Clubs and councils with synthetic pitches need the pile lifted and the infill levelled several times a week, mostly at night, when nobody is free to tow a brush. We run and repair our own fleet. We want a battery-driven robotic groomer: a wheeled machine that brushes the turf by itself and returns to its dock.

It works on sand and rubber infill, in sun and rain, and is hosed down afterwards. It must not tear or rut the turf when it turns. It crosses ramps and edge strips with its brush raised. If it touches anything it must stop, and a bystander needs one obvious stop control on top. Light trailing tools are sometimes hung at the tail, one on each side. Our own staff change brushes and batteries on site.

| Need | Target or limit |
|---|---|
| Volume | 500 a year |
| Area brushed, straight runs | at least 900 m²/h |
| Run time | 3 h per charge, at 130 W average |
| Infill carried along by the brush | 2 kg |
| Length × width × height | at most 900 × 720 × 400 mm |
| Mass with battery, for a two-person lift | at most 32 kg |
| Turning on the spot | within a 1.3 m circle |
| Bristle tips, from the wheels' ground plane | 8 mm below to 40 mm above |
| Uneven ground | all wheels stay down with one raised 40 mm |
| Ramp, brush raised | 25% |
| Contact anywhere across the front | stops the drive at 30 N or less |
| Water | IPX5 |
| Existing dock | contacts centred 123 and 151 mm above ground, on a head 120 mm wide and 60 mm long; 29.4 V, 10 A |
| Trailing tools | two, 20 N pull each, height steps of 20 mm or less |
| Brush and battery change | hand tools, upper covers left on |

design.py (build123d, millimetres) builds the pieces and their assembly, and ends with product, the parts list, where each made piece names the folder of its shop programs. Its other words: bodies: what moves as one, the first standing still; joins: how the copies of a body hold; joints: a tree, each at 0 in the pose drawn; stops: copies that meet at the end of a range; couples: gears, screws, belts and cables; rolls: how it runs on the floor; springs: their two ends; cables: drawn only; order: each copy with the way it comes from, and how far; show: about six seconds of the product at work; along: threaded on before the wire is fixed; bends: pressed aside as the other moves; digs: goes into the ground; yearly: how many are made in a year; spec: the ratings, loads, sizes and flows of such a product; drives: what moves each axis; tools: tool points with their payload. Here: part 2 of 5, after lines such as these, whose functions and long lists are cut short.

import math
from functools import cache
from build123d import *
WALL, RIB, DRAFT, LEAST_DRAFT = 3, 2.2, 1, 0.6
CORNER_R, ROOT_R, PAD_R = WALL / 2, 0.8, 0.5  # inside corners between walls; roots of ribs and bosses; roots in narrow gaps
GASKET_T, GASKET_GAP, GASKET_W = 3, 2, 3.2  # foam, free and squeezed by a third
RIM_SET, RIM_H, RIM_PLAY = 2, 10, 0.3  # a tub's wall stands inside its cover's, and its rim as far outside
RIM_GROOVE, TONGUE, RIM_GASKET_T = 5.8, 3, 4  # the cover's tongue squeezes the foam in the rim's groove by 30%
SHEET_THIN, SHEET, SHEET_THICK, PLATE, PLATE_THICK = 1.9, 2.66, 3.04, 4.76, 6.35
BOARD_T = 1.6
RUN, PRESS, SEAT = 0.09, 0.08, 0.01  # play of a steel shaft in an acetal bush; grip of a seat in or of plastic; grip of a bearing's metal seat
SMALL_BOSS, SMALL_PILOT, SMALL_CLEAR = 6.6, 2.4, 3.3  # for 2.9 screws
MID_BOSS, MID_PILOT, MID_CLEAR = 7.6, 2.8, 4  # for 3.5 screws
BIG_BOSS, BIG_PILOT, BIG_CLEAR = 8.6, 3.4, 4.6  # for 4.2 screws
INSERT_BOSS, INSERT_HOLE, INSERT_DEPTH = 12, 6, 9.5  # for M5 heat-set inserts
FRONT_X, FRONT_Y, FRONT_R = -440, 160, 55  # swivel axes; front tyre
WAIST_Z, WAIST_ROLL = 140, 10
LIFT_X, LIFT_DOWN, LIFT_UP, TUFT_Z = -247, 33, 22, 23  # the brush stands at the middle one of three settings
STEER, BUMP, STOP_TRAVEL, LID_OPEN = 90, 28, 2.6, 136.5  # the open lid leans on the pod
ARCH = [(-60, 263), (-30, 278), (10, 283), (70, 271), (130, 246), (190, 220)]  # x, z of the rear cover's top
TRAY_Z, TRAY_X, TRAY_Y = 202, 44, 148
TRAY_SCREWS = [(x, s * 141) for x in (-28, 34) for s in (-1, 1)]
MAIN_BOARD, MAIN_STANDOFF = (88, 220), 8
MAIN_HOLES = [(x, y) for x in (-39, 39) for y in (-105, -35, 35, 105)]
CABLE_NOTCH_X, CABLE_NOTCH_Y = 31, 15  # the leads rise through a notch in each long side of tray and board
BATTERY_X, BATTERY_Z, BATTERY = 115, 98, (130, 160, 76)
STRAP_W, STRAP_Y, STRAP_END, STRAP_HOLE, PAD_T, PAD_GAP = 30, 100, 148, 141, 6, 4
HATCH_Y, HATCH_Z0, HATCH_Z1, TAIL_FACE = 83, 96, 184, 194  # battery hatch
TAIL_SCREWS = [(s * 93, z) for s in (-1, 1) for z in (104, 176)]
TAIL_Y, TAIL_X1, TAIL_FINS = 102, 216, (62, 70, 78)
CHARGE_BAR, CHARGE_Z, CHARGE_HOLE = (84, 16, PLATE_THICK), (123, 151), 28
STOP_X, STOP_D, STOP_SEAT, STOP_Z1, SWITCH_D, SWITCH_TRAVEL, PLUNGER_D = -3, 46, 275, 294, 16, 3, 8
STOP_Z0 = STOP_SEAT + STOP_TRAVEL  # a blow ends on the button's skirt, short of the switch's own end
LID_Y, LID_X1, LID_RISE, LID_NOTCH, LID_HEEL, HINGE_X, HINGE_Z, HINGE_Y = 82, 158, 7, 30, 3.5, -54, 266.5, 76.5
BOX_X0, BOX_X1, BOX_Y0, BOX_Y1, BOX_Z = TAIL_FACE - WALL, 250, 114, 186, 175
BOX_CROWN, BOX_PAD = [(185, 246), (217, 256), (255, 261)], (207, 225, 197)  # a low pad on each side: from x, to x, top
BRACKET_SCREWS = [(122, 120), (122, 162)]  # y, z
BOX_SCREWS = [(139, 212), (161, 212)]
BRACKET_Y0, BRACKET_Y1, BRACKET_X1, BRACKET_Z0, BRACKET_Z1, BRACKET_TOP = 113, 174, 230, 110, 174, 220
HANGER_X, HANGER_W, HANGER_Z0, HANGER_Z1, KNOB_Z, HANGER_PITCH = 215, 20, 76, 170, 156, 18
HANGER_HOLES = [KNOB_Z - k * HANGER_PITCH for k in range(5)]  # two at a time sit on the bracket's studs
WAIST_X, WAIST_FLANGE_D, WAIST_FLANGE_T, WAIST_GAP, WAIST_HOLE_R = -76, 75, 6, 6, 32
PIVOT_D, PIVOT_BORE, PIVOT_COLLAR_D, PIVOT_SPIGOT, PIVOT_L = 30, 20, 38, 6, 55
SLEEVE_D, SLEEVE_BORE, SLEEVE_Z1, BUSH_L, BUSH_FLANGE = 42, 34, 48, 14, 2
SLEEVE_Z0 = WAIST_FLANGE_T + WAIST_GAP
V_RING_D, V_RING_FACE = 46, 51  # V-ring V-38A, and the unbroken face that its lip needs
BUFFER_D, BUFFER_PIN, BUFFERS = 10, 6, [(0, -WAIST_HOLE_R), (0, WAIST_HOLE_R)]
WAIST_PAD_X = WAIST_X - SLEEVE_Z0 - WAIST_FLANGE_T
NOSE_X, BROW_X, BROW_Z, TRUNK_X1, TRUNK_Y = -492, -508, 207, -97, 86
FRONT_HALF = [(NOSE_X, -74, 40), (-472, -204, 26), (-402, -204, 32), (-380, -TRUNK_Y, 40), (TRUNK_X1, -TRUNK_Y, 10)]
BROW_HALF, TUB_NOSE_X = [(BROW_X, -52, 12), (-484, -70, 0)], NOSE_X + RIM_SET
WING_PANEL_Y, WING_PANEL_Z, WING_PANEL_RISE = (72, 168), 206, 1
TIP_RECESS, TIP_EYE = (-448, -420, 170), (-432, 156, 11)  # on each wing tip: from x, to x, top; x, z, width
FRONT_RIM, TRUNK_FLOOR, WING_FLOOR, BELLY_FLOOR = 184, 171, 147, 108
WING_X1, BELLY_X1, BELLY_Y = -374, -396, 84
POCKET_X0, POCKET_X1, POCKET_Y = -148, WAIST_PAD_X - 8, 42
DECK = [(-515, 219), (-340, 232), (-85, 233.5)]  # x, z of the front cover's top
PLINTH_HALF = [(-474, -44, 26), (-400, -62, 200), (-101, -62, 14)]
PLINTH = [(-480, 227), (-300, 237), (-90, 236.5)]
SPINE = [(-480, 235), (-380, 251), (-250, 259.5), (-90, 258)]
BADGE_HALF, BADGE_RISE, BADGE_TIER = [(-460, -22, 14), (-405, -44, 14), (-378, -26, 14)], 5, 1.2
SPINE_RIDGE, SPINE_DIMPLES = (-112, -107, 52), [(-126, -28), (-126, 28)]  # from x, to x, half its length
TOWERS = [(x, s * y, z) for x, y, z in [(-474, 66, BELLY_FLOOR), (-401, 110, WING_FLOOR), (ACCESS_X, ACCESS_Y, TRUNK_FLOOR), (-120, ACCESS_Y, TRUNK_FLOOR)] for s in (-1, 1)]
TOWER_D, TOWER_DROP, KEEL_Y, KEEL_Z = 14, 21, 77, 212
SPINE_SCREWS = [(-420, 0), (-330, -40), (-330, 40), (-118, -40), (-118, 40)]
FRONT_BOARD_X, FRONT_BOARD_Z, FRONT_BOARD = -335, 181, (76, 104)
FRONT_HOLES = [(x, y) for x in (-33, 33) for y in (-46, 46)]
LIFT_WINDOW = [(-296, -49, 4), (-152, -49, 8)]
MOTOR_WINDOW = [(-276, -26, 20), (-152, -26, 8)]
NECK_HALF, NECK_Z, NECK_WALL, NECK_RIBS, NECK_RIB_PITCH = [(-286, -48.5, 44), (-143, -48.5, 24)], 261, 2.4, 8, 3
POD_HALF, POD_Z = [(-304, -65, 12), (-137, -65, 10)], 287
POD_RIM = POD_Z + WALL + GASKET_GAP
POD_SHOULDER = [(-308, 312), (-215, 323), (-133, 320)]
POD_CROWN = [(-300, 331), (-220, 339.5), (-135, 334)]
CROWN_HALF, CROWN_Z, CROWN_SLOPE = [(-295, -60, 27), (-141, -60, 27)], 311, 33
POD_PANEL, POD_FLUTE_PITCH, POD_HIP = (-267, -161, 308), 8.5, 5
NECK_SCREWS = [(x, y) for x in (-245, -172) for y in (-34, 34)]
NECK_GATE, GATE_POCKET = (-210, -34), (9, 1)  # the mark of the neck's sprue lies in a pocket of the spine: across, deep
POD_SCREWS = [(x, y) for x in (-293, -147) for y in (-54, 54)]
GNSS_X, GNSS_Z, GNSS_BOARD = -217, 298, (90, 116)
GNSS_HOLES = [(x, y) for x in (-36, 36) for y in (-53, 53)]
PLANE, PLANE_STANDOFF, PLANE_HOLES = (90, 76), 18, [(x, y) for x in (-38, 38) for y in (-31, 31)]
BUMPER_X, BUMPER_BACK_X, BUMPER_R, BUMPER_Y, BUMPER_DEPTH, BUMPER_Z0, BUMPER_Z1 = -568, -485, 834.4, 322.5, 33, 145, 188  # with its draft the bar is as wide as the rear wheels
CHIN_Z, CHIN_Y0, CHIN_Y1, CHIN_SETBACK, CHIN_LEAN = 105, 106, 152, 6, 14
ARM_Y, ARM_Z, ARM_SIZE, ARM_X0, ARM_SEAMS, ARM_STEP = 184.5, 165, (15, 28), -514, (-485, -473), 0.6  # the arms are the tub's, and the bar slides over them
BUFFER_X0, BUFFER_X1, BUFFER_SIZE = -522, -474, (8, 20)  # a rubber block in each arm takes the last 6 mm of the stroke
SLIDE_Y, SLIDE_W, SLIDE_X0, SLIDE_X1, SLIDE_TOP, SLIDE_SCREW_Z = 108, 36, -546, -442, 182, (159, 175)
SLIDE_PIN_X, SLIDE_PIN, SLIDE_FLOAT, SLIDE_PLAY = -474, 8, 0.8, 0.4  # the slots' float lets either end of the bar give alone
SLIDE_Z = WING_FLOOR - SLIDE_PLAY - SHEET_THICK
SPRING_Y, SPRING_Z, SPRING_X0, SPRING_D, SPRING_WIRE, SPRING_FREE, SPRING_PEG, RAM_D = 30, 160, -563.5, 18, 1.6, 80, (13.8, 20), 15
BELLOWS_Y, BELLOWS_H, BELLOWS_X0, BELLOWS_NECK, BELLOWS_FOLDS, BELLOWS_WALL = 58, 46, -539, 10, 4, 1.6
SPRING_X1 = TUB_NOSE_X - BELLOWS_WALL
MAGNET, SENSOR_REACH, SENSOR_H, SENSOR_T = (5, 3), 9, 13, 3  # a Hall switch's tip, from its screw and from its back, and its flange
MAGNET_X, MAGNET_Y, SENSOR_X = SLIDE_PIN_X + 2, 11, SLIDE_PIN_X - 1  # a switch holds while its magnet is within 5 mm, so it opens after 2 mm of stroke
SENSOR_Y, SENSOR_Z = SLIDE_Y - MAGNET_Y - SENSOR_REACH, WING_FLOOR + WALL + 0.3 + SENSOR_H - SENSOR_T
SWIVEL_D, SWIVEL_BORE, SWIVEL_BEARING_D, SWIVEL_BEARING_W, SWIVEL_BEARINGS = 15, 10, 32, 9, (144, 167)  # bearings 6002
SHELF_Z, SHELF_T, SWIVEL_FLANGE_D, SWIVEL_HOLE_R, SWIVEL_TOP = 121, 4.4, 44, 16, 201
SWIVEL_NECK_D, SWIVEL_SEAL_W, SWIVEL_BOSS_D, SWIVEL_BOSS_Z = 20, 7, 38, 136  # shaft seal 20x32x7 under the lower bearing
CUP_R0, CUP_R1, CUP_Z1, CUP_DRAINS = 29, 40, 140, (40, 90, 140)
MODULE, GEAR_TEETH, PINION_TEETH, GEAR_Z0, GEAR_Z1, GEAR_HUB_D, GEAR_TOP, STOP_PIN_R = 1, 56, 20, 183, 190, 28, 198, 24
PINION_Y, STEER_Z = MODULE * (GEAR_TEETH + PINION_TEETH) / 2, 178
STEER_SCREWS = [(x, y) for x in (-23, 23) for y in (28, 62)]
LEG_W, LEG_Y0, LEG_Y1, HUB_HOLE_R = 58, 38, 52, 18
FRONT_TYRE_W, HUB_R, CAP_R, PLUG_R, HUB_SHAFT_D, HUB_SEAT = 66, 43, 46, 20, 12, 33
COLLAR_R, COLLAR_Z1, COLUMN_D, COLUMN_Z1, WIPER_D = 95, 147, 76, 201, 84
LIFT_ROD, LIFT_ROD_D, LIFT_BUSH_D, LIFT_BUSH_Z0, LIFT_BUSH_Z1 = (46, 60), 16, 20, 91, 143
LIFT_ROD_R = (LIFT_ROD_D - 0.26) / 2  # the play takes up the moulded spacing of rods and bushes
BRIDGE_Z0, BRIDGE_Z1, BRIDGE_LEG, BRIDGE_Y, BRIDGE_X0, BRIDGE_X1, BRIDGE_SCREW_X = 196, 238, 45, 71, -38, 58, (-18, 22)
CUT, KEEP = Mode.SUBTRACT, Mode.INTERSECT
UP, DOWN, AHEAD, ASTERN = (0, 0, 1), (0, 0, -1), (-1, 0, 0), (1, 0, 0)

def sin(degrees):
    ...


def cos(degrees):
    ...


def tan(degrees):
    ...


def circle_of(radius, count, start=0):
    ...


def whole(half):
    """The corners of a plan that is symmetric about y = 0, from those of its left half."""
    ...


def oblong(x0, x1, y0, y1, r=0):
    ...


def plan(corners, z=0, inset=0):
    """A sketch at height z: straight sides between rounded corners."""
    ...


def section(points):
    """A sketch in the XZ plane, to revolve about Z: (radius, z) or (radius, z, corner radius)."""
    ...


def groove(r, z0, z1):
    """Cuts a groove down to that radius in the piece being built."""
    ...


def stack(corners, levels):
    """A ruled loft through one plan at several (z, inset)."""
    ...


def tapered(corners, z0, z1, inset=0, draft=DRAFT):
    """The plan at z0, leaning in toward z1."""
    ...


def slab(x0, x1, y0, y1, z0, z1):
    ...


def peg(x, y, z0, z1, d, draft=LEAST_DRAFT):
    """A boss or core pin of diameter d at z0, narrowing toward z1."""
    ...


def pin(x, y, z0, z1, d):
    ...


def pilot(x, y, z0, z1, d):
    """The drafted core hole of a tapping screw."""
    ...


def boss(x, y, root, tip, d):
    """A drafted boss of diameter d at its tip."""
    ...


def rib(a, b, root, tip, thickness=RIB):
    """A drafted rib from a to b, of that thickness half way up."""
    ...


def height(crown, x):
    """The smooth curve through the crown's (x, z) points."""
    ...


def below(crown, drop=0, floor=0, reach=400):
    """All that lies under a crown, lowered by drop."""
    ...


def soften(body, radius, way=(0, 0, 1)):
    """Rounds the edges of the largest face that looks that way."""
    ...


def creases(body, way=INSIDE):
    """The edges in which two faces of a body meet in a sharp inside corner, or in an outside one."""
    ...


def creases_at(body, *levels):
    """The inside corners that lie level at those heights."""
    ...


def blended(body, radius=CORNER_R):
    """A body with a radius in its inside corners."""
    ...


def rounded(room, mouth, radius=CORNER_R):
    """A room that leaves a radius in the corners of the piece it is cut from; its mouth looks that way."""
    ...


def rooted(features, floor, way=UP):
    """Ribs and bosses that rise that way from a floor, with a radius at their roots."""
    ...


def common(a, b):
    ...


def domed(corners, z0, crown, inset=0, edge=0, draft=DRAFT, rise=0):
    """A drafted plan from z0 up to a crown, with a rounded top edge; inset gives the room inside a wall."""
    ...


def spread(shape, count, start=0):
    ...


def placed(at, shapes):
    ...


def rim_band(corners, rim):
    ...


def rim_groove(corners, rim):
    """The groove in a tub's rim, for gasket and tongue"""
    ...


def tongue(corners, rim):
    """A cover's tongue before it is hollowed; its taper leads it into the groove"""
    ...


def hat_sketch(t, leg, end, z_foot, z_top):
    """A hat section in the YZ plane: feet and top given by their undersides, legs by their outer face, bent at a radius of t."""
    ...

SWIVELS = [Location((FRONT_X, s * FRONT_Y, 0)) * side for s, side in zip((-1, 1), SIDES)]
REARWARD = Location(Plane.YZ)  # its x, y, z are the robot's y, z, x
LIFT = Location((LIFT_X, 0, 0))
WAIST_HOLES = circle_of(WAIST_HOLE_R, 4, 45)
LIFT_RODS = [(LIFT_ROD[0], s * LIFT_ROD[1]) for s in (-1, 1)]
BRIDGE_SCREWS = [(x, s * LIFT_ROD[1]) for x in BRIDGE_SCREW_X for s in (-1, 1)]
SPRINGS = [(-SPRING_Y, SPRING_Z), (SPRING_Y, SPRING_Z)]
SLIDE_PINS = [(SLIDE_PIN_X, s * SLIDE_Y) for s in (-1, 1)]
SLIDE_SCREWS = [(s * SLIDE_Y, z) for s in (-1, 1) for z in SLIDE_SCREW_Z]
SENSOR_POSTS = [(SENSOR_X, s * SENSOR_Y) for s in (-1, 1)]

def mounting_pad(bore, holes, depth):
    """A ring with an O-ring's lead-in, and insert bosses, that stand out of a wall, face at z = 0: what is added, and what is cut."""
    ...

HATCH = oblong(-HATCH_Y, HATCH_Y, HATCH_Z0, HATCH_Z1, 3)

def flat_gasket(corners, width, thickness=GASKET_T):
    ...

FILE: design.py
def hinge_bores(d, y):
    return [Solid.make_cylinder(d / 2, 16, Plane((HINGE_X, s * y, HINGE_Z), z_dir=(0, s, 0))) for s in (-1, 1)]


LID_X0 = HINGE_X - 4.3
LID_PLAN = [(LID_X0, -LID_Y, 3), (LID_X1, -LID_Y, 24), (LID_X1, LID_Y, 24), (LID_X0, LID_Y, 3), (LID_X0, LID_NOTCH, 3),
            (STOP_X + LID_NOTCH, LID_NOTCH, LID_NOTCH - 1), (STOP_X + LID_NOTCH, -LID_NOTCH, LID_NOTCH - 1), (LID_X0, -LID_NOTCH, 3)]
LID_WALL, HINGE_PIN, HINGE_EYE = 2.6, 2.9, 3.2  # the 3 mm pin's knurl bites in the cover; its plain end is free in the lid


def make_display_lid(drilled=True):
    """A skin with a low skirt that lies on the cover, forked round the stop button."""
    with BuildPart() as lid:
        add(domed(LID_PLAN, 215, ARCH, edge=1.5, draft=LEAST_DRAFT, rise=LID_RISE))
        add(domed([(x, y, max(r, 2 * LID_WALL)) for x, y, r in LID_PLAN], 214, ARCH, LID_WALL, LID_WALL / 2, LEAST_DRAFT, LID_RISE), mode=CUT)
        add(below(ARCH, -0.2), mode=CUT)
        for s in (-1, 1):
            add(slab(HINGE_X - 6, HINGE_X + LID_HEEL, s * (HINGE_Y - 2.4), s * (HINGE_Y + 2.2), 250, 290), mode=CUT)
            add(Solid.make_cylinder(4.2, 2.4, Plane((HINGE_X, s * (HINGE_Y + 2.2), HINGE_Z), z_dir=(0, s, 0))))  # hinge eye
        if drilled:
            add(hinge_bores(HINGE_EYE, HINGE_Y), mode=CUT)
    return lid.part


def make_stop_button():
    r = STOP_D / 2
    with BuildPart() as button:
        revolve(section([(0, STOP_Z1 - 2.4), (PLUNGER_D / 2 + 0.02, STOP_Z1 - 2.4), (PLUNGER_D / 2 + 0.07, STOP_Z1 - 7.4), (PLUNGER_D / 2 + 1.8, STOP_Z1 - 7.4), (PLUNGER_D / 2 + 2, STOP_Z1 - 2.4),
                         (r - 2.6, STOP_Z1 - 3.6, 2), (r - 2.2, STOP_Z0), (r, STOP_Z0), (r - 0.3, STOP_Z1 - 1.4, 4), (8, STOP_Z1, 60), (0, STOP_Z1)]), Axis.Z)
    return button.part


TAIL_X0 = TAIL_FACE + GASKET_GAP
TAIL_PLATE = oblong(-TAIL_Y, TAIL_Y, HATCH_Z0 - 6, HATCH_Z1 + 6, 8)
TAIL_NOSE = oblong(-54, 54, CHARGE_Z[0] - 18, CHARGE_Z[1] + 18, 6)
CHARGE_STUDS = [(s * CHARGE_HOLE, z) for z in CHARGE_Z for s in (-1, 1)]


def make_tail_panel():
    """The battery's cover, with a raised nose for the charge bars and fins beside it; its z is the robot's x"""
    with BuildPart() as panel:
        extrude(plan(TAIL_PLATE, TAIL_X0), WALL)
        add(soften(tapered(TAIL_NOSE, TAIL_X0 + 1, TAIL_X1, draft=3), 3))
        fillet(creases(panel.part), CORNER_R)
        add([rib((s * y, HATCH_Z0 + 2), (s * y, HATCH_Z1 - 2), TAIL_X0 + 1, TAIL_X1 - 5) for y in TAIL_FINS for s in (-1, 1)])
        add(rounded(tapered(TAIL_NOSE, TAIL_X0 - 1, TAIL_X1 - WALL, WALL, 3), DOWN), mode=CUT)
        add(tapered(HATCH, TAIL_X0 + 1, TAIL_FACE - 3, 0.2).cut(tapered(HATCH, TAIL_X0 + 2, TAIL_FACE - 4, 2.4, -DRAFT)))  # a spigot centres panel and gasket
        add([rib((s * 66, HATCH_Z0 + 10), (s * 66, HATCH_Z1 - 10), TAIL_X0 + 1, BATTERY_X + BATTERY[0] / 2 + 0.3) for s in (-1, 1)])  # these hold the battery in
        add([boss(y, z, TAIL_X0 + 1, TAIL_FACE, 9) for y, z in TAIL_SCREWS])  # these stop on the tub and set the gasket's squeeze
        fillet(creases(panel.part), ROOT_R)
        with Locations(*TAIL_SCREWS, *CHARGE_STUDS):
            Hole(2.75, 2 * TAIL_X1)
    return panel.part


def flat_piece(corners, thickness, holes):
    """A flat outline with round holes (x, y, diameter)."""
    with BuildPart() as flat:
        with BuildSketch():
            add(plan(corners))
            for x, y, d in holes:
                with Locations((x, y)):
                    Circle(d / 2, mode=CUT)
        extrude(amount=thickness)
    return flat.part


def sized(points, d):
    return [(x, y, d) for x, y in points]


def centred(size, r):
    return oblong(-size[0] / 2, size[0] / 2, -size[1] / 2, size[1] / 2, r)


CONTACT = (centred(CHARGE_BAR, 4), CHARGE_BAR[2], [(-CHARGE_HOLE, 0, 5), (CHARGE_HOLE, 0, 5)])


def make_charge_bar():
    return flat_piece(*CONTACT)


def notched(x, y, r):
    side = [(x, -y, r), (x, -CABLE_NOTCH_Y, 2), (CABLE_NOTCH_X, -CABLE_NOTCH_Y, 4), (CABLE_NOTCH_X, CABLE_NOTCH_Y, 4), (x, CABLE_NOTCH_Y, 2), (x, y, r)]
    return side + [(-u, -v, r) for u, v, r in side]


TRAY = (notched(TRAY_X, TRAY_Y, 6), SHEET_THIN, sized(TRAY_SCREWS, MID_CLEAR) + sized(MAIN_HOLES, 4.2))
MAIN_PCB = (notched(MAIN_BOARD[0] / 2, MAIN_BOARD[1] / 2, 3), BOARD_T, sized(MAIN_HOLES, 3.2))


def make_board_tray():
    return flat_piece(*TRAY)


def make_main_board():
    return flat_piece(*MAIN_PCB)


STRAP_Z = BATTERY_Z + BATTERY[2] + PAD_GAP
PAD = (centred((STRAP_W, BATTERY[1] - 20), 3), PAD_T, [])


def make_battery_strap():
    with BuildPart() as strap:
        extrude(hat_sketch(SHEET_THIN, STRAP_Y, STRAP_END, TRAY_Z, STRAP_Z), STRAP_W / 2, both=True)
        with Locations((0, -STRAP_HOLE, TRAY_Z), (0, STRAP_HOLE, TRAY_Z)):
            Hole(MID_CLEAR / 2, 5)
    return strap.part


def make_battery_pad():
    return flat_piece(*PAD)


# ================================================================ boxes and tool hangers
BOX_HALF_W = (BOX_Y1 - BOX_Y0) / 2
BOX_PLAN = oblong(BOX_X0, BOX_X1, -BOX_HALF_W, BOX_HALF_W, 3.5)
BOX_HOLES = [(y - BOX_Y0 - BOX_HALF_W, z) for y, z in BOX_SCREWS]


def box_skin(inset=0):
    corners = [(x, y, inset + 2.5 if inset else r) for x, y, r in BOX_PLAN]
    return domed(corners, BOX_Z - bool(inset), BOX_CROWN, inset, CORNER_R if inset else 2.5, LEAST_DRAFT)


def make_rear_box(drilled=True):
    with BuildPart() as box:
        add(box_skin())
        add(tapered(oblong(*BOX_PAD[:2], -BOX_HALF_W - 0.7, BOX_HALF_W + 0.7), BOX_Z, BOX_PAD[2], draft=LEAST_DRAFT))
        add(box_skin(WALL), mode=CUT)
        if drilled:
            add(placed(REARWARD, [pin(y, z, BOX_X0 - 1, BOX_X0 + 5, 3.4) for y, z in BOX_HOLES]), mode=CUT)
    return box.part


BRACKET_BACK = [(BRACKET_Y0, BRACKET_Z0, 4), (BRACKET_Y1, BRACKET_Z0, 0), (BRACKET_Y1, BRACKET_Z1, 0), (BRACKET_Y1 - 8, BRACKET_Z1, 1.5), (BRACKET_Y1 - 6, BRACKET_TOP, 4),
                (BRACKET_Y0 + 15, BRACKET_TOP, 4), (BRACKET_Y0 + 15, BRACKET_Z1, 3), (BRACKET_Y0, BRACKET_Z1, 4)]


def make_right_bracket():
    t = SHEET_THICK
    with BuildPart() as bracket:
        angle = [(TAIL_FACE, BRACKET_Y0), (TAIL_FACE + t, BRACKET_Y0), (TAIL_FACE + t, BRACKET_Y1 - t, t), (BRACKET_X1, BRACKET_Y1 - t), (BRACKET_X1, BRACKET_Y1), (TAIL_FACE, BRACKET_Y1, 2 * t)]
        extrude(plan(angle, BRACKET_Z0), BRACKET_TOP - BRACKET_Z0)
        extrude(plan(BRACKET_BACK, TAIL_FACE - 1).moved(REARWARD), BRACKET_X1 - TAIL_FACE + 2, mode=KEEP)
        add(placed(REARWARD, [pin(y, z, TAIL_FACE - 1, TAIL_FACE + t + 1, d) for y, z, d in sized(BRACKET_SCREWS, 5.5) + sized(BOX_SCREWS, 3)]), mode=CUT)
        add([Solid.make_cylinder(3, 10, Plane((HANGER_X, BRACKET_Y1 + 1, z), z_dir=(0, -1, 0))) for z in HANGER_HOLES[:2]], mode=CUT)  # for two M6 clinch studs
    return bracket.part


def make_left_bracket():
    right = make_right_bracket()
    with BuildPart() as bracket:
        add(right)
        mirror(about=Plane.XZ, mode=Mode.REPLACE)
    return bracket.part


HANGER = (oblong(-HANGER_W / 2, HANGER_W / 2, HANGER_Z0, HANGER_Z1, 3), PLATE, [(0, z, 6.6) for z in HANGER_HOLES])


def make_tool_hanger():
    return flat_piece(*HANGER)


# ================================================================ waist
PIVOT_CLIP_Z = SLEEVE_Z1 + BUSH_FLANGE + 0.2
PIVOT_GROOVE = (14.3, PIVOT_CLIP_Z, PIVOT_CLIP_Z + 1.6)  # for circlip DIN 471 30
PIVOT_RING, SLEEVE_RING = (14, -4, -2), (20, SLEEVE_Z0 + 9, SLEEVE_Z0 + 11)  # grooves for O-rings 28x1.5 and 40x1.5, which seal the spigots in the tubs
PIVOT_OUTSIDE = [(PIVOT_D / 2 - 0.6, -PIVOT_SPIGOT), (PIVOT_D / 2, 0.6 - PIVOT_SPIGOT), (PIVOT_D / 2, 0), (WAIST_FLANGE_D / 2, 0), (WAIST_FLANGE_D / 2, WAIST_FLANGE_T),
                 (PIVOT_COLLAR_D / 2, WAIST_FLANGE_T), (PIVOT_COLLAR_D / 2, SLEEVE_Z0 - BUSH_FLANGE), ((PIVOT_D - RUN) / 2, SLEEVE_Z0 - BUSH_FLANGE), ((PIVOT_D - RUN) / 2, PIVOT_L - 1), (PIVOT_D / 2 - 1, PIVOT_L)]
SLEEVE_OUTSIDE = [(WAIST_FLANGE_D / 2, SLEEVE_Z0), (WAIST_FLANGE_D / 2, SLEEVE_Z0 + WAIST_FLANGE_T), (SLEEVE_D / 2, SLEEVE_Z0 + WAIST_FLANGE_T), (SLEEVE_D / 2, SLEEVE_Z1 - 0.6), (SLEEVE_D / 2 - 0.6, SLEEVE_Z1)]
SLEEVE_INSIDE = [(SLEEVE_BORE / 2 + 0.5, SLEEVE_Z0), (SLEEVE_BORE / 2, SLEEVE_Z0 + 0.5), (SLEEVE_BORE / 2, SLEEVE_Z1 - 0.5), (SLEEVE_BORE / 2 + 0.5, SLEEVE_Z1)]
NOTCH_Y, NOTCH_HALF, NOTCH_R = V_RING_FACE / 2, WAIST_HOLE_R * sin(WAIST_ROLL) + BUFFER_D / 2, 3.5


def make_waist_pivot():
    with BuildPart() as pivot:
        revolve(section([(PIVOT_BORE / 2, -PIVOT_SPIGOT), *PIVOT_OUTSIDE, (PIVOT_BORE / 2, PIVOT_L)]), Axis.Z)
        groove(*PIVOT_GROOVE)
        groove(*PIVOT_RING)
        with Locations(*WAIST_HOLES):
            Hole(2.75)
        with Locations(*BUFFERS):
            Hole((BUFFER_PIN - 2 * SEAT) / 2)
    return pivot.part


def make_waist_sleeve():
    with BuildPart() as sleeve:
        revolve(section(SLEEVE_OUTSIDE + SLEEVE_INSIDE[::-1]), Axis.Z)
        groove(*SLEEVE_RING)
        with Locations(*WAIST_HOLES):
            Hole(2.75)
        for notch in spread(plan(oblong(-NOTCH_HALF, NOTCH_HALF, NOTCH_Y, WAIST_FLANGE_D, NOTCH_R), SLEEVE_Z0), 2):  # their flanks stop the roll
            extrude(notch, WAIST_FLANGE_T, mode=CUT)
    return sleeve.part


def bush_section(bore, outside, flange_d, flange_t, length):
    """A flanged bush whose flange lies under z = 0."""
    return [(bore / 2, -flange_t), (flange_d / 2, -flange_t), (flange_d / 2, 0), (outside / 2, 0), (outside / 2, length - 0.5), (outside / 2 - 0.5, length), (bore / 2, length)]


def flanged_bush(sizes):
    with BuildPart() as bush:
        revolve(section(bush_section(*sizes)), Axis.Z)
    return bush.part


WAIST_BUSH = (PIVOT_D + PRESS, SLEEVE_BORE + PRESS, PIVOT_COLLAR_D + 2, BUSH_FLANGE, BUSH_L)  # its bore closes by the grip as it is pressed in
LIFT_BUSH = (LIFT_ROD_D, LIFT_BUSH_D + PRESS, 24, BUSH_FLANGE, COLLAR_Z1 - LIFT_BUSH_Z0)
BUSH_CLIP_Z = LIFT_BUSH_Z1 - LIFT_BUSH_Z0 + 0.4  # flange and circlip keep the bush in its boss when the wet collar swells
LIFT_BUSH_GROOVE = (9.5, BUSH_CLIP_Z, BUSH_CLIP_Z + 1.3)  # for circlip DIN 471 20


def make_waist_bush():
    return flanged_bush(WAIST_BUSH)


def make_lift_bush():
    blank = flanged_bush(LIFT_BUSH)
    with BuildPart() as bush:
        add(blank)
        groove(*LIFT_BUSH_GROOVE)
    return bush.part


# ================================================================ front body
def front_hull(inset=0):
    """The front tub's outside, or the room inside a wall of that thickness: a shallow tray with a trough under the wings, a belly and the waist's pocket."""
    top, tray = FRONT_RIM + bool(inset), TRUNK_FLOOR + inset
    steps = slab(-520, -80, -220, 220, tray, top + 5).fuse(
        tapered(oblong(-520, WING_X1, -220, 220), tray + 1, WING_FLOOR + inset, inset),
        tapered(oblong(-520, BELLY_X1, -BELLY_Y, BELLY_Y, 16), tray, BELLY_FLOOR + inset, inset),
        tapered(oblong(POCKET_X0, POCKET_X1, -POCKET_Y, POCKET_Y, 8), tray + 1, BELLY_FLOOR + inset, inset, LEAST_DRAFT))
    return common(tapered(whole(FRONT_HALF), top, BELLY_FLOOR - 5, inset + RIM_SET, LEAST_DRAFT), steps.clean())


SLEEVE_PAD = Location((WAIST_PAD_X, 0, WAIST_Z)) * REARWARD
SWIVEL_BOSS = (SWIVEL_BOSS_Z, SWIVEL_BEARINGS[1] + SWIVEL_BEARING_W)
SWIVEL_SHOULDERS = (SWIVEL_BEARINGS[0] + SWIVEL_BEARING_W, SWIVEL_BEARINGS[1])
SWIVEL_SEAT, SWIVEL_CORE = SWIVEL_BEARING_D - PRESS, SWIVEL_BEARING_D - 1  # bored, and as moulded


def sleeve_pad():
    return mounting_pad(SLEEVE_D + 0.1, WAIST_HOLES, WAIST_PAD_X - POCKET_X1 + 2)


def tower_top(x):
    return round(height(DECK, x)) - TOWER_DROP


def tower_hollows():
    return [peg(x, y, tower_top(x) - WALL, z - 1, TOWER_D - 5, -LEAST_DRAFT) for x, y, z in TOWERS]


def nose_pad():
    """The flat seat of the bellows, with a hollow peg for each of the bumper's springs"""
    y, z = BELLOWS_Y - BELLOWS_NECK, BELLOWS_H / 2 - BELLOWS_NECK
    pegs = [boss(*at, TUB_NOSE_X + 1, TUB_NOSE_X - SPRING_PEG[1], SPRING_PEG[0]) for at in SPRINGS]
    return [slab(TUB_NOSE_X, TUB_NOSE_X + 2, -y, y, SPRING_Z - z - 1, SPRING_Z + z + 2), *placed(REARWARD, pegs)]


def arm_plan(s, size, r):
    return [(s * ARM_Y + y, ARM_Z + z, r) for y, z, _ in centred(size, r)]


def bumper_arms():
    """Each steps out at two seams on its way to the wing."""
    return placed(REARWARD, [tapered(arm_plan(s, ARM_SIZE, 2), x, -462, -k * ARM_STEP, -LEAST_DRAFT) for s in (-1, 1) for k, x in enumerate((ARM_X0, *ARM_SEAMS))])


def nose_hollows():
    """The arms' pockets, which grip the buffers' roots and leave the rest room to bulge, and the pegs' cores"""
    pockets = [stack(arm_plan(s, BUFFER_SIZE, ROOT_R), [(BUFFER_X1, 0.3), (BUFFER_X1 - 6, 0.2), (BUFFER_X1 - 8, -0.4), (ARM_X0 - 1, -0.8)]) for s in (-1, 1)]
    return placed(REARWARD, pockets + [peg(*at, TUB_NOSE_X - SPRING_PEG[1] - 1, TUB_NOSE_X, SPRING_PEG[0] - 4) for at in SPRINGS])


def tip_recesses():
    """A shallow field with a round eye on each wing tip, both open below"""
    (x0, x1, top), (x, z, width) = TIP_RECESS, TIP_EYE
    shapes = [(oblong(x0, x1, WING_FLOOR - 9, top, 1), 0.6), (oblong(x - width / 2, x + width / 2, WING_FLOOR - 9, z + width / 2, width / 2 - 0.1), 1.2)]
    under = lambda depth: tapered(whole(FRONT_HALF), FRONT_RIM, WING_FLOOR - 10, RIM_SET + depth, LEAST_DRAFT)
    return [Solid.extrude(section(shape).moved(Location((0, s * 190, 0))), (0, s * 20, 0)).cut(under(depth)) for shape, depth in shapes for s in (-1, 1)]


def swivel_bosses():
    """Each bearing boss, ribbed to its wing's three walls"""
    ribs = spread(rib((17.5, 0), (55, 0), WING_FLOOR + 2, SWIVEL_SHOULDERS[1] + 5, 2.4), 4, 180)[:3]
    return [body for swivel in SWIVELS for body in placed(swivel, [boss(0, 0, WING_FLOOR + 1.5, SWIVEL_BOSS[1], SWIVEL_BOSS_D), *ribs])]


def trunk_frame():
    """Two keels, the ribs between them and the lift's bosses"""
    root, (front, rear), (rod_x, rod_y) = TRUNK_FLOOR + 1.5, (POCKET_X0 + 0.5, POCKET_X1 - 0.5), LIFT_ROD
    frame = [rib((WING_X1 - 1, s * KEEL_Y), (rear, s * KEEL_Y), root, KEEL_Z, 2.6) for s in (-1, 1)]
    frame += [rib((x, -KEEL_Y), (x, KEEL_Y), root, KEEL_Z - 10, 2.4) for x in (front, rear)]  # these lead the waist's moment into the keels
    for s in (-1, 1):  # and these the brush's drag
        frame.append(rib((LIFT_X + BRIDGE_SCREW_X[0], s * rod_y), (front, s * rod_y), root, BRIDGE_Z0 - 2))
        frame += [rib((LIFT_X + x, s * rod_y), (LIFT_X + x, s * KEEL_Y), root, BRIDGE_Z0 - 3) for x in (*BRIDGE_SCREW_X, rod_x - 6, rod_x + 6)]
    frame.append(rib((LIFT_X + rod_x + 6, -rod_y), (LIFT_X + rod_x + 6, rod_y), root, BRIDGE_Z0 - 3))
    frame += placed(LIFT, [boss(0, 0, root, TRUNK_FLOOR + 9, WIPER_D + 6), *(boss(x, y, root, BRIDGE_Z0, LIFT_ROD_D + 8) for x, y in LIFT_RODS), *(boss(x, y, root, BRIDGE_Z0, BIG_BOSS) for x, y in BRIDGE_SCREWS)])
    return rooted(frame, TRUNK_FLOOR + WALL)

def make_front_tub(bored=True):
    wing, trunk, (pad, pad_holes) = WING_FLOOR + 1.5, TRUNK_FLOOR + 1.5, sleeve_pad()
    with BuildPart() as tub:
        add([blended(front_hull()), rim_band(whole(FRONT_HALF), FRONT_RIM), *placed(SLEEVE_PAD, pad)])
        wedge = plan([(-POCKET_Y + 2, WAIST_Z - 12), (POCKET_Y - 2, WAIST_Z - 12), (KEEL_Y, trunk), (-KEEL_Y, trunk)], POCKET_X0).moved(REARWARD)  # wedges brace the waist's pocket
        add([common(rib((x, -TRUNK_Y), (x, TRUNK_Y), trunk, WAIST_Z - 14, 2.4), Solid.extrude(wedge, (60, 0, 0))) for x in (POCKET_X0 + 10, POCKET_X1 - 10.5)])
        fillet(creases(tub.part), ROOT_R)
        add(nose_pad() + bumper_arms())
        add([rounded(front_hull(WALL).cut(*swivel_bosses()), UP), rounded(rim_groove(whole(FRONT_HALF), FRONT_RIM), UP, ROOT_R), *nose_hollows(), *tip_recesses()], mode=CUT)
        add(placed(SLEEVE_PAD, pad_holes), mode=CUT)
        # what follows is inside
        add(trunk_frame())
        add([tower for x, y, z in TOWERS for tower in rooted([boss(x, y, z + 1.5, tower_top(x), TOWER_D)], z + WALL)])
        add(tower_hollows() + [pin(x, y, tower_top(x) + 1, tower_top(x) - 4, BIG_CLEAR) for x, y, _ in TOWERS], mode=CUT)
        (low, high), (seat, draft) = SWIVEL_SHOULDERS, (SWIVEL_SEAT, 0) if bored else (SWIVEL_CORE, -LEAST_DRAFT)
        for swivel in SWIVELS:  # the bearing boss goes on under the wing; four posts carry the steering plate
            add(placed(swivel, rooted([boss(0, 0, wing, SWIVEL_BOSS[0], SWIVEL_BOSS_D)], WING_FLOOR, DOWN)))
            add(placed(swivel, rooted([boss(x, y, wing, STEER_Z, MID_BOSS) for x, y in STEER_SCREWS], WING_FLOOR + WALL)))
            add(placed(swivel, [peg(0, 0, low, SWIVEL_BOSS[0] - 1, seat, draft), peg(0, 0, high, low, 29.6), peg(0, 0, high, SWIVEL_BOSS[1] + 1, seat, draft),
                                *(pilot(x, y, STEER_Z + 1, STEER_Z - 14.5, MID_PILOT) for x, y in STEER_SCREWS),
                                *(peg(x, y, STEER_Z - 16.5, WING_FLOOR - 1, 3.6, -LEAST_DRAFT) for x, y in STEER_SCREWS)]), mode=CUT)
        add(placed(LIFT, [pin(0, 0, TRUNK_FLOOR - 1, TRUNK_FLOOR + 2.5, COLUMN_D + 3), peg(0, 0, TRUNK_FLOOR + 2.5, TRUNK_FLOOR + 10, WIPER_D, -LEAST_DRAFT),
                          *(pin(x, y, TRUNK_FLOOR - 1, BRIDGE_Z0 + 1, 2 * LIFT_ROD_R + 0.1) for x, y in LIFT_RODS),
                          *(peg(x, y, TRUNK_FLOOR, TRUNK_FLOOR + 1.5, LIFT_ROD_D + 1.2, 30) for x, y in LIFT_RODS), *(pilot(x, y, BRIDGE_Z0 + 1, TRUNK_FLOOR + WALL, BIG_PILOT) for x, y in BRIDGE_SCREWS)]), mode=CUT)
        add(rooted([boss(FRONT_BOARD_X + x, y, trunk, FRONT_BOARD_Z, SMALL_BOSS) for x, y in FRONT_HOLES], TRUNK_FLOOR + WALL))
        add([pin(FRONT_BOARD_X + x, y, FRONT_BOARD_Z + 1, FRONT_BOARD_Z - 8.5, SMALL_PILOT) for x, y in FRONT_HOLES], mode=CUT)
        # the bumper's slides run on two bushes under the wings, and its switches hang from two posts inside
        add(rooted([boss(x, y, wing, WING_FLOOR + INSERT_DEPTH + 2, INSERT_BOSS - 0.4) for x, y in SLIDE_PINS] + [boss(x, y, wing, SENSOR_Z, SMALL_BOSS) for x, y in SENSOR_POSTS], WING_FLOOR + WALL))
        add([pin(x, y, WING_FLOOR - 1, WING_FLOOR + INSERT_DEPTH, INSERT_HOLE) for x, y in SLIDE_PINS] + [pin(x, y, SENSOR_Z + 1, SENSOR_Z - 9, SMALL_PILOT) for x, y in SENSOR_POSTS], mode=CUT)
    return tub.part


def make_front_gasket():
    return flat_gasket(whole(FRONT_HALF), GASKET_W, RIM_GASKET_T)


COVER_Z = FRONT_RIM + RIM_PLAY


def front_skin(inset=0):
    """The front cover's outside, or the room inside a wall of that thickness."""
    z = COVER_Z - (TONGUE + 1) * bool(inset)
    return domed(whole(FRONT_HALF), z, DECK, inset, 0 if inset else 3).fuse(domed(whole(PLINTH_HALF), 205, PLINTH, inset))


def spine_seat(x):
    return round(height(PLINTH, x) + 0.6, 1)


def make_front_cover():
    with BuildPart() as cover:
        add([blended(front_skin()), tongue(whole(FRONT_HALF), FRONT_RIM)])
        proud = stack(whole(FRONT_HALF), [(COVER_Z, -WING_PANEL_RISE), (WING_PANEL_Z - 2, 0.4 - WING_PANEL_RISE), (WING_PANEL_Z + 1, 1)])  # a raised panel on the front of each wing
        add([common(proud, tapered(oblong(-500, -470, *sorted(s * y for y in WING_PANEL_Y)), COVER_Z, WING_PANEL_Z + 2, draft=8)) for s in (-1, 1)])
        add(domed(whole(BROW_HALF), BROW_Z, DECK, edge=2.5, rise=-0.2))  # the brow over the bumper's bellows
        add(tapered(oblong(NOSE_X - 0.1, NOSE_X + 2, -68, 68), COVER_Z, BROW_Z + 7, draft=-LEAST_DRAFT))
        add(rounded(common(domed(whole(BROW_HALF), BROW_Z - 1, DECK, WALL), tapered(oblong(-520, NOSE_X - 0.4, -80, 80), BROW_Z - 2, 230, draft=LEAST_DRAFT)), DOWN), mode=CUT)
        add(rounded(front_skin(WALL), DOWN), mode=CUT)
        add(tapered(whole(LIFT_WINDOW), 225, 245, draft=DRAFT), mode=CUT)
        add([boss(x, y, height(DECK, x) - 1.5, tower_top(x), BIG_BOSS) for x, y, _ in TOWERS])
        fillet([edge for edge in creases(cover.part) if any(math.dist(tuple(edge.center())[:2], tower[:2]) < BIG_BOSS for tower in TOWERS)], ROOT_R)
        add([pilot(x, y, tower_top(x) - 1, tower_top(x) + 17, BIG_PILOT) for x, y, _ in TOWERS], mode=CUT)
        add([pin(x, y, spine_seat(x) - 4.2, spine_seat(x), 9) for x, y in SPINE_SCREWS])
        add([pin(x, y, spine_seat(x) - 5, spine_seat(x) + 1, MID_CLEAR) for x, y in SPINE_SCREWS], mode=CUT)
    return cover.part


def spine_skin(inset=0):
    """The spine's outside, or the room inside it: an arched back with the badge's plate and a flat seat for the pod."""
    back = domed(whole(PLINTH_HALF), 215 - bool(inset), SPINE, inset, 0 if inset else 3.5)
    badge = domed(whole(BADGE_HALF), 225, SPINE, inset, 0 if inset else 2.5, 8, BADGE_RISE)
    return back.fuse(badge, tapered(whole(NECK_HALF), 250, NECK_Z - inset, inset - 2.5))


def make_spine():
    with BuildPart() as spine:
        add(spine_skin())
        x0, x1, y = SPINE_RIDGE
        add([domed(whole(BADGE_HALF), 240, SPINE, 7, draft=8, rise=BADGE_RISE + 7 + BADGE_TIER), domed(oblong(x0, x1, -y, y, 2), 250, SPINE, rise=1)])
        add([peg(x, y, height(SPINE, x) + 1, height(SPINE, x) - 0.8, 7, 20) for x, y in SPINE_DIMPLES], mode=CUT)
        add(rounded(spine_skin(WALL), DOWN), mode=CUT)
        add(below(PLINTH), mode=CUT)
        for x, y in SPINE_SCREWS:
            top = height(SPINE, x) + (0 if y else BADGE_RISE)
            add(boss(x, y, top - 1.5, spine_seat(x), MID_BOSS))
            add(pilot(x, y, spine_seat(x) - 1, top - 3.5, MID_PILOT), mode=CUT)
        add([tapered(whole(MOTOR_WINDOW), NECK_Z - 4, NECK_Z + 1), *(pin(x, y, NECK_Z - 4, NECK_Z + 1, MID_CLEAR) for x, y in NECK_SCREWS)], mode=CUT)
        add(peg(*NECK_GATE, NECK_Z - GATE_POCKET[1], NECK_Z + 1, GATE_POCKET[0], -20), mode=CUT)
    return spine.part


# ================================================================ antenna pod
def neck_room(inset):
    return tapered(pointed(NECK_HALF), POD_Z + WALL + 1, NECK_Z + inset, inset, LEAST_DRAFT)


def pointed(half):
    """A four-cornered plan whose ends lean back from the middle, as draft for two side slides."""
    (x0, y, r0), (x1, _, r1) = half
    back = -y * tan(LEAST_DRAFT + 0.1)
    return [(x0, 0, 0), (x0 + back, y, r0), (x1 - back, y, r1), (x1, 0, 0), (x1 - back, -y, r1), (x0 + back, -y, r0)]


def make_pod_neck():
    """The ribbed neck, and the pod's floor on top of it."""
    ribs = [(NECK_Z + 1 + k * NECK_RIB_PITCH + dz, out) for k in range(NECK_RIBS) for dz, out in ((0, 0), (0.5, -1.6), (1.7, -1.6), (2.2, 0))]
    with BuildPart() as neck:
        extrude(plan(pointed(POD_HALF), POD_Z - 1), WALL + 1)
        keel = [(-49, POD_Z), (0, POD_Z - 49 * tan(LEAST_DRAFT)), (49, POD_Z), (70, POD_Z), (70, POD_Z + WALL), (-70, POD_Z + WALL), (-70, POD_Z)]  # draft for the slides
        extrude(plan(keel, POD_HALF[0][0] - 1).moved(REARWARD), POD_HALF[-1][0] - POD_HALF[0][0] + 2, mode=KEEP)
        add(stack(pointed(NECK_HALF), [(NECK_Z, 0), *ribs, (POD_Z - CORNER_R, 0), (POD_Z + 0.5, -CORNER_R - 0.5)]))  # it flares into the floor
        add(rounded(neck_room(NECK_WALL), UP), mode=CUT)
        # what follows is inside
        add(tapered(whole(MOTOR_WINDOW), NECK_Z + 4, NECK_Z - 1), mode=CUT)
        add([boss(x, y, NECK_Z + 1, NECK_Z + 13, MID_BOSS) for x, y in NECK_SCREWS] + [boss(GNSS_X + x, y, POD_Z + 1, GNSS_Z, SMALL_BOSS) for x, y in GNSS_HOLES])
        fillet(creases_at(neck.part, NECK_Z + NECK_WALL, POD_Z + WALL), ROOT_R)
        add([peg(x, y, NECK_Z - 1, NECK_Z + 14, MID_PILOT - 0.2, -LEAST_DRAFT) for x, y in NECK_SCREWS] + [pin(GNSS_X + x, y, GNSS_Z + 1, GNSS_Z - 9, SMALL_PILOT) for x, y in GNSS_HOLES], mode=CUT)
        add([pin(x, y, POD_Z - 1, POD_Z + 4, SMALL_CLEAR) for x, y in POD_SCREWS], mode=CUT)
    return neck.part


def pod_crown(inset=0):
    levels = [(z, inset / cos(CROWN_SLOPE) + (z - CROWN_Z) * tan(CROWN_SLOPE)) for z in (CROWN_Z - 1, 343)]
    return common(stack(whole(CROWN_HALF), levels), below(POD_CROWN, inset))


def pod_skin(inset=0):
    crown = pod_crown(inset)
    return domed(whole(POD_HALF), POD_Z - bool(inset), POD_SHOULDER, inset, 0 if inset else 2).fuse(crown if inset else soften(crown, 2.5))


def make_pod_cap():
    x0, x1, top = POD_PANEL
    side = POD_HALF[0][1]
    with BuildPart() as cap:
        add(blended(pod_skin()))
        add(common(tapered(oblong(x0, x1, side - 0.8, 0.8 - side), POD_Z, top + 3), below(POD_SHOULDER, 13)))  # name panels on both sides
        flutes = [slab(x - 1.3, x + 1.3, s * 46, s * 70, 324.5, 345) for x in (x0 + 3 + k * POD_FLUTE_PITCH for k in range(12)) for s in (-1, 1)]
        flutes += [slab(-300, -283.5, y - 1.3, y + 1.3, 318, 345) for y in (k * POD_FLUTE_PITCH for k in range(-3, 4))]
        add(Compound(flutes).cut(pod_crown(0.9)), mode=CUT)
        hips = [rib((x, s * y), (x + way * 22, s * (y + 22)), CROWN_Z, 345, POD_HIP) for (x, y, _), way in zip(CROWN_HALF, (1, -1)) for s in (-1, 1)]  # a rib up each corner of the crown
        add([common(common(hip, pod_crown(-0.9)), below(POD_CROWN, 1.5)) for hip in hips])
        add(rounded(pod_skin(WALL), DOWN), mode=CUT)
        add(slab(-320, -120, -80, 80, POD_Z - 1, POD_RIM), mode=CUT)
        for x, y in POD_SCREWS:  # bosses for M3 inserts; they stop on the pod's floor
            roof = height(POD_SHOULDER, x)
            add(boss(x, y, roof - 1.5, POD_Z + WALL, 8))
            add([pin(x, y, POD_Z, POD_Z + WALL + 7, 4), peg(x, y, POD_Z + WALL + 6, roof - WALL - 0.5, 3.8)], mode=CUT)
    return cap.part


def make_pod_gasket():
    return flat_gasket(pointed(POD_HALF), GASKET_W)


GROUND_PLANE = (centred(PLANE, 8), SHEET_THIN, sized(PLANE_HOLES, 4.2) + [(0, 0, 8)])


def make_ground_plane():
    return flat_piece(*GROUND_PLANE)


RECEIVER_PCB = (centred(GNSS_BOARD, 3), BOARD_T, sized(GNSS_HOLES + PLANE_HOLES, 3.2))
FRONT_PCB = (centred(FRONT_BOARD, 3), BOARD_T, sized(FRONT_HOLES, 3.2))


def make_receiver_board():
    return flat_piece(*RECEIVER_PCB)


def make_front_board():
    return flat_piece(*FRONT_PCB)


# ================================================================ bumper; its z is the robot's x
def bumper_front(setback, lean=0):
    """All that lies behind the bumper's bowed face, moved back by setback, and leaning back under the bar."""
    sag = BUMPER_R - math.sqrt(BUMPER_R ** 2 - 340 ** 2)
    bow = [Vector(y, 70, BUMPER_X + setback + (BUMPER_Z0 - 70) * tan(lean) + (sag if y else 0)) for y in (-340, 0, 340)]
    back = [bow[2], Vector(340, 70, -420), Vector(-340, 70, -420), bow[0]]
    return Solid.extrude(Face(Wire([Edge.make_three_point_arc(*bow), *(Edge.make_line(a, b) for a, b in zip(back, back[1:]))])), (0, 160, -160 * tan(lean)))


BAR = oblong(-BUMPER_Y, BUMPER_Y, BUMPER_Z0, BUMPER_Z1, 6)
CHIN = [(-CHIN_Y0, CHIN_Z, 12), (CHIN_Y0, CHIN_Z, 12), (CHIN_Y0 + 22, BUMPER_Z0 - 2, 26), (CHIN_Y1, BUMPER_Z0 + 1, 0), (CHIN_Y1, BUMPER_Z0 + 12, 0),
        (-CHIN_Y1, BUMPER_Z0 + 12, 0), (-CHIN_Y1, BUMPER_Z0 + 1, 0), (-CHIN_Y0 - 22, BUMPER_Z0 - 2, 26)]


def bumper_skin(inset=0):
    """The bar and its chin, or the room inside them, running on to the rear."""
    parts = [common(tapered(corners, BUMPER_BACK_X + bool(inset), BUMPER_X - 2, inset - 0.5, LEAST_DRAFT), bumper_front(setback + inset, lean))
             for corners, setback, lean in ((BAR, 0, 0), (CHIN, CHIN_SETBACK, CHIN_LEAN))]
    if not inset:
        parts = [soften(parts[0], 4.5, (0, 0, -1)), parts[1].fillet(4, [e for e in parts[1].faces().sort_by(Axis.Z)[0].edges() if e.center().Y < BUMPER_Z0 + 0.5])]
    return parts[0].fuse(parts[1])


def make_bumper():
    root = BUMPER_X + 1.5
    with BuildPart() as bumper:
        add(bumper_skin())
        add(bumper_skin(WALL), mode=CUT)
        add(bumper_front(BUMPER_DEPTH), mode=CUT)
        inside = bumper_skin(WALL / 2)
        # what follows is inside
        ribs = [rib((s * y, BUMPER_Z0 + 1.5), (s * y, BUMPER_Z1 - 1.5), root, x) for y, x in ((SLIDE_Y, SLIDE_X0 - 1), (150, BUMPER_X + 28)) for s in (-1, 1)]
        ribs += [rib((s * (BELLOWS_Y - 5), CHIN_Z + 1.5), (s * (BELLOWS_Y - 5), BUMPER_Z1 - 1.5), root, BELLOWS_X0) for s in (-1, 1)]  # the bellows' mouth lies on these
        ribs += [rib((s * y, BUMPER_Z0 + 1.5), (s * y, BUMPER_Z1 - 1.5), x - 28, x) for y, x in ((232, -508), (278, -493)) for s in (-1, 1)]  # these stiffen the bar's ends
        bosses = [boss(y, z, root, SLIDE_X0, INSERT_BOSS) for y, z in SLIDE_SCREWS] + [boss(y, z, root, SPRING_X0 + SPRING_D, SPRING_D + 5.4) for y, z in SPRINGS]
        ram = TUB_NOSE_X - BUMP  # a hollow ram ends the stroke on the nose
        add([common(blade, inside) for blade in ribs + bosses + [boss(0, SPRING_Z, root, ram, RAM_D)]])
        add([pin(y, z, SLIDE_X0 + 1, SLIDE_X0 - INSERT_DEPTH, INSERT_HOLE) for y, z in SLIDE_SCREWS] + [peg(y, z, SPRING_X0, SPRING_X0 + SPRING_D + 1, SPRING_D + 0.8, -LEAST_DRAFT) for y, z in SPRINGS], mode=CUT)
        add(peg(0, SPRING_Z, ram + 1, BUMPER_X + WALL + 0.2, RAM_D - 3.6), mode=CUT)
    return bumper.part


BELLOWS_PLAN = oblong(-BELLOWS_Y, BELLOWS_Y, SPRING_Z - BELLOWS_H / 2, SPRING_Z + BELLOWS_H / 2, 14)


def bellows_skin(inset=0):
    """A neck under the tub's rim, then the folds."""
    first, thin = TUB_NOSE_X - 10, 1.3 * inset
    step = (first - BELLOWS_X0 - 0.1) / (2 * BELLOWS_FOLDS)
    folds = [(first - k * step, thin + (4 if k % 2 == 0 else 0)) for k in range(2 * BELLOWS_FOLDS + 1)]
    return stack(BELLOWS_PLAN, [(TUB_NOSE_X - inset, thin + BELLOWS_NECK), (TUB_NOSE_X - 4.5, thin + BELLOWS_NECK), *folds, (BELLOWS_X0 - inset, thin + 4)])


def make_bellows():
    with BuildPart() as bellows:
        add(bellows_skin())
        add(bellows_skin(BELLOWS_WALL), mode=CUT)
        add([pin(y, z, TUB_NOSE_X + 1, TUB_NOSE_X - 3, SPRING_PEG[0] - 0.2) for y, z in SPRINGS], mode=CUT)  # tight on the pegs
        add(pin(0, SPRING_Z, TUB_NOSE_X + 1, TUB_NOSE_X - 3, RAM_D + 3), mode=CUT)  # the ram passes
    return bellows.part


SLIDE_PLAN = whole([(SLIDE_X0, -SLIDE_W / 2, 0), (SLIDE_PIN_X + 10, -SLIDE_W / 2, 10), (SLIDE_X1, -8, 4)])
SLIDE_SLOT = oblong(SLIDE_PIN_X - SLIDE_PIN / 2 - BUMP - 3, SLIDE_PIN_X + SLIDE_PIN / 2, -SLIDE_PIN / 2 - SLIDE_FLOAT, SLIDE_PIN / 2 + SLIDE_FLOAT, SLIDE_PIN / 2 - 1)
SLIDE_MAGNETS = [(MAGNET_X, s * MAGNET_Y, MAGNET[0] + 0.1) for s in (-1, 1)]  # the inner one takes the magnet


def make_bumper_slide():
    """A strap under the wing, bent up at its front to the bar; its slot's end holds the bar against the springs"""
    t, top = SHEET_THICK, SLIDE_Z + SHEET_THICK
    with BuildPart() as slide:
        extrude(section([(SLIDE_X0, SLIDE_Z, 2 * t), (SLIDE_X1, SLIDE_Z), (SLIDE_X1, top), (SLIDE_X0 + t, top, t), (SLIDE_X0 + t, SLIDE_TOP), (SLIDE_X0, SLIDE_TOP)]), SLIDE_W / 2, both=True)
        extrude(plan(SLIDE_PLAN, SLIDE_Z), SLIDE_TOP - SLIDE_Z, mode=KEEP)
        extrude(plan(SLIDE_SLOT, SLIDE_Z), t, mode=CUT)
        add([pin(x, y, SLIDE_Z, top, d) for x, y, d in SLIDE_MAGNETS] + placed(REARWARD, [pin(0, z, SLIDE_X0, SLIDE_X0 + t, 5.5) for z in SLIDE_SCREW_Z]), mode=CUT)
    return slide.part


SLIDE_BUSH = (5.3, SLIDE_PIN, 20, 2, WING_FLOOR - SLIDE_Z)
BUFFER_BLOCK = (oblong(BUFFER_X0, BUFFER_X1, -BUFFER_SIZE[1] / 2, BUFFER_SIZE[1] / 2, 1), BUFFER_SIZE[0], [])  # 60 Shore A
SPRING_L = SPRING_X1 - SPRING_X0


def make_slide_bush():
    return flanged_bush(SLIDE_BUSH)


def make_bumper_buffer():
    return flat_piece(*BUFFER_BLOCK)


def make_bumper_spring():
    return ring(SPRING_D - 2 * SPRING_WIRE, SPRING_D, SPRING_L)


# ================================================================ swivels and front wheels
SWIVEL_Z0 = SHELF_Z + WALL
SWIVEL_HOLES = circle_of(SWIVEL_HOLE_R, 4, 45)
SWIVEL_OUTSIDE = [(SWIVEL_FLANGE_D / 2, SWIVEL_Z0), (SWIVEL_FLANGE_D / 2, SWIVEL_Z0 + 6), (SWIVEL_NECK_D / 2, SWIVEL_Z0 + 6), (SWIVEL_NECK_D / 2, SWIVEL_BEARINGS[0] - 2),
                  (SWIVEL_NECK_D / 2 - 1.2, SWIVEL_BEARINGS[0]), ((SWIVEL_D + SEAT) / 2, SWIVEL_BEARINGS[0]), ((SWIVEL_D + SEAT) / 2, SWIVEL_TOP - 0.6), (SWIVEL_D / 2 - 0.6, SWIVEL_TOP)]
SWIVEL_GROOVE = (7.15, GEAR_TOP, GEAR_TOP + 1.1)  # for circlip DIN 471 15
SWIVEL_FLAT, SET_SCREW_Z = SWIVEL_D / 2 - 0.8, (GEAR_Z1 + GEAR_TOP) / 2


def make_swivel_shaft():
    with BuildPart() as shaft:
        revolve(section([(SWIVEL_BORE / 2, SWIVEL_Z0), *SWIVEL_OUTSIDE, (SWIVEL_BORE / 2, SWIVEL_TOP)]), Axis.Z)
        groove(*SWIVEL_GROOVE)
        add(slab(-SWIVEL_D, SWIVEL_D, -SWIVEL_D, -SWIVEL_FLAT, GEAR_Z1, SWIVEL_TOP), mode=CUT)  # flat for the gear's set screw
        with Locations(*SWIVEL_HOLES):
            Hole(2, SWIVEL_Z0 + 7)
    return shaft.part


def cup_drains():
    """Slots at the foot of the cup's inner side"""
    slot = tapered(oblong(CUP_R0 - 5, CUP_R0 + 6, -3.5, 3.5), SHELF_Z - 1, SHELF_Z + 5.5, draft=3)
    return [slot.rotate(Axis.Z, angle) for angle in CUP_DRAINS]


def make_swivel_cup():
    """The flared neck that shields the swivel's seal from what the tyre throws; what falls into it runs out through its slots."""
    with BuildPart() as cup:
        revolve(section([(9, SHELF_Z), (CUP_R0, SHELF_Z, 1.5), (CUP_R0 + 1.5, SHELF_Z + 6), (CUP_R0 + 3, SHELF_Z + 6.5), (CUP_R0 + 5, SHELF_Z + 11), (CUP_R1, CUP_Z1 - 3.5), (CUP_R1, CUP_Z1 - 1.5), (CUP_R1 - 3.2, CUP_Z1 - 1.5),
                         (CUP_R1 - 3.4, CUP_Z1), (CUP_R1 - 5.6, CUP_Z1), (CUP_R1 - 6, CUP_Z1 - 3.6), (CUP_R0 + 2.5, SHELF_Z + 13), (CUP_R0 - 1.2, SHELF_Z + 8), (CUP_R0 - 2.4, SWIVEL_Z0, CORNER_R), (9, SWIVEL_Z0)]), Axis.Z)
        with Locations(*SWIVEL_HOLES):
            Hole(2.25, CUP_Z1)
        add(cup_drains(), mode=CUT)
    return cup.part


ARM_TOP = SHELF_Z - FRONT_R
LEG = [(-LEG_W / 2, -LEG_W / 2, LEG_W / 2 - 1), (LEG_W / 2, -LEG_W / 2, LEG_W / 2 - 1), (LEG_W / 2, ARM_TOP + 2, 0), (-LEG_W / 2, ARM_TOP + 2, 0)]
HUB_HOLES = circle_of(HUB_HOLE_R, 4, 45)


def arm_counterbores():
    return [peg(x, y, -LEG_Y0 - 4, -LEG_Y1 - 1, 7.6, -LEAST_DRAFT) for x, y in HUB_HOLES]


def shelf_holes():
    at = Location((0, -FRONT_R, 0), (-90, 0, 0))
    return placed(at, [pin(x, y, SHELF_Z - SHELF_T - 0.5, SHELF_Z + 1, d) for x, y, d in sized(SWIVEL_HOLES, 4.5) + [(0, 0, 18)]])


def make_wheel_arm():
    """A channel that comes over the tyre and down its inner side; z runs outward along the wheel's axis, y is up."""
    side = [(-LEG_Y1, -LEG_W), (-LEG_Y0, -LEG_W), (-LEG_Y0, ARM_TOP - 12.5, 7), (0, ARM_TOP - 11), (LEG_W / 2, ARM_TOP - 6), (LEG_W / 2, ARM_TOP), (-LEG_Y1, ARM_TOP, 6)]
    room = [(x, min(y, ARM_TOP - SHELF_T + 4.2), r) for x, y, r in LEG]
    with BuildPart() as arm:
        add(tapered(LEG, -LEG_Y1, LEG_W / 2 + 1, draft=LEAST_DRAFT))
        add(rounded(tapered(room, 4 - LEG_Y1, LEG_W / 2 + 2, 4.2, -LEAST_DRAFT), UP), mode=CUT)
        extrude(plan([(-z, *rest) for z, *rest in side][::-1]).moved(Location((0, 0, 0), (0, 90, 0))), LEG_W, both=True, mode=KEEP)
        nose = oblong(-LEG_W / 2, LEG_W / 2, -LEG_Y1 - 40, LEG_W / 2, LEG_W / 2 - 1)
        extrude(plan(nose).moved(Location((0, 0, 0), (90, 0, 0))), 2 * ARM_TOP, both=True, mode=KEEP)
        add(rooted([boss(x, y, 2 - LEG_Y1, -LEG_Y0, 11.6) for x, y in HUB_HOLES], 4 - LEG_Y1))
        add([rib((x, ARM_TOP - 8), (x, ARM_TOP - 3), 3 - LEG_Y1, -10) for x in (-3.4, 3.4)])  # the motor's lead is potted between these, clear of the tyre
        add(arm_counterbores() + [pin(x, y, 1 - LEG_Y0, -LEG_Y0 - 5, 4.5) for x, y in HUB_HOLES] + shelf_holes(), mode=CUT)
    return arm.part


HUB_BOSS_Z, HUB_FLAT = HUB_SEAT - 13, HUB_SHAFT_D / 2 - 1.5
HUB_LAND_Z = HUB_SEAT - 8  # the bore is parallel beyond this, and drafted toward its mouth
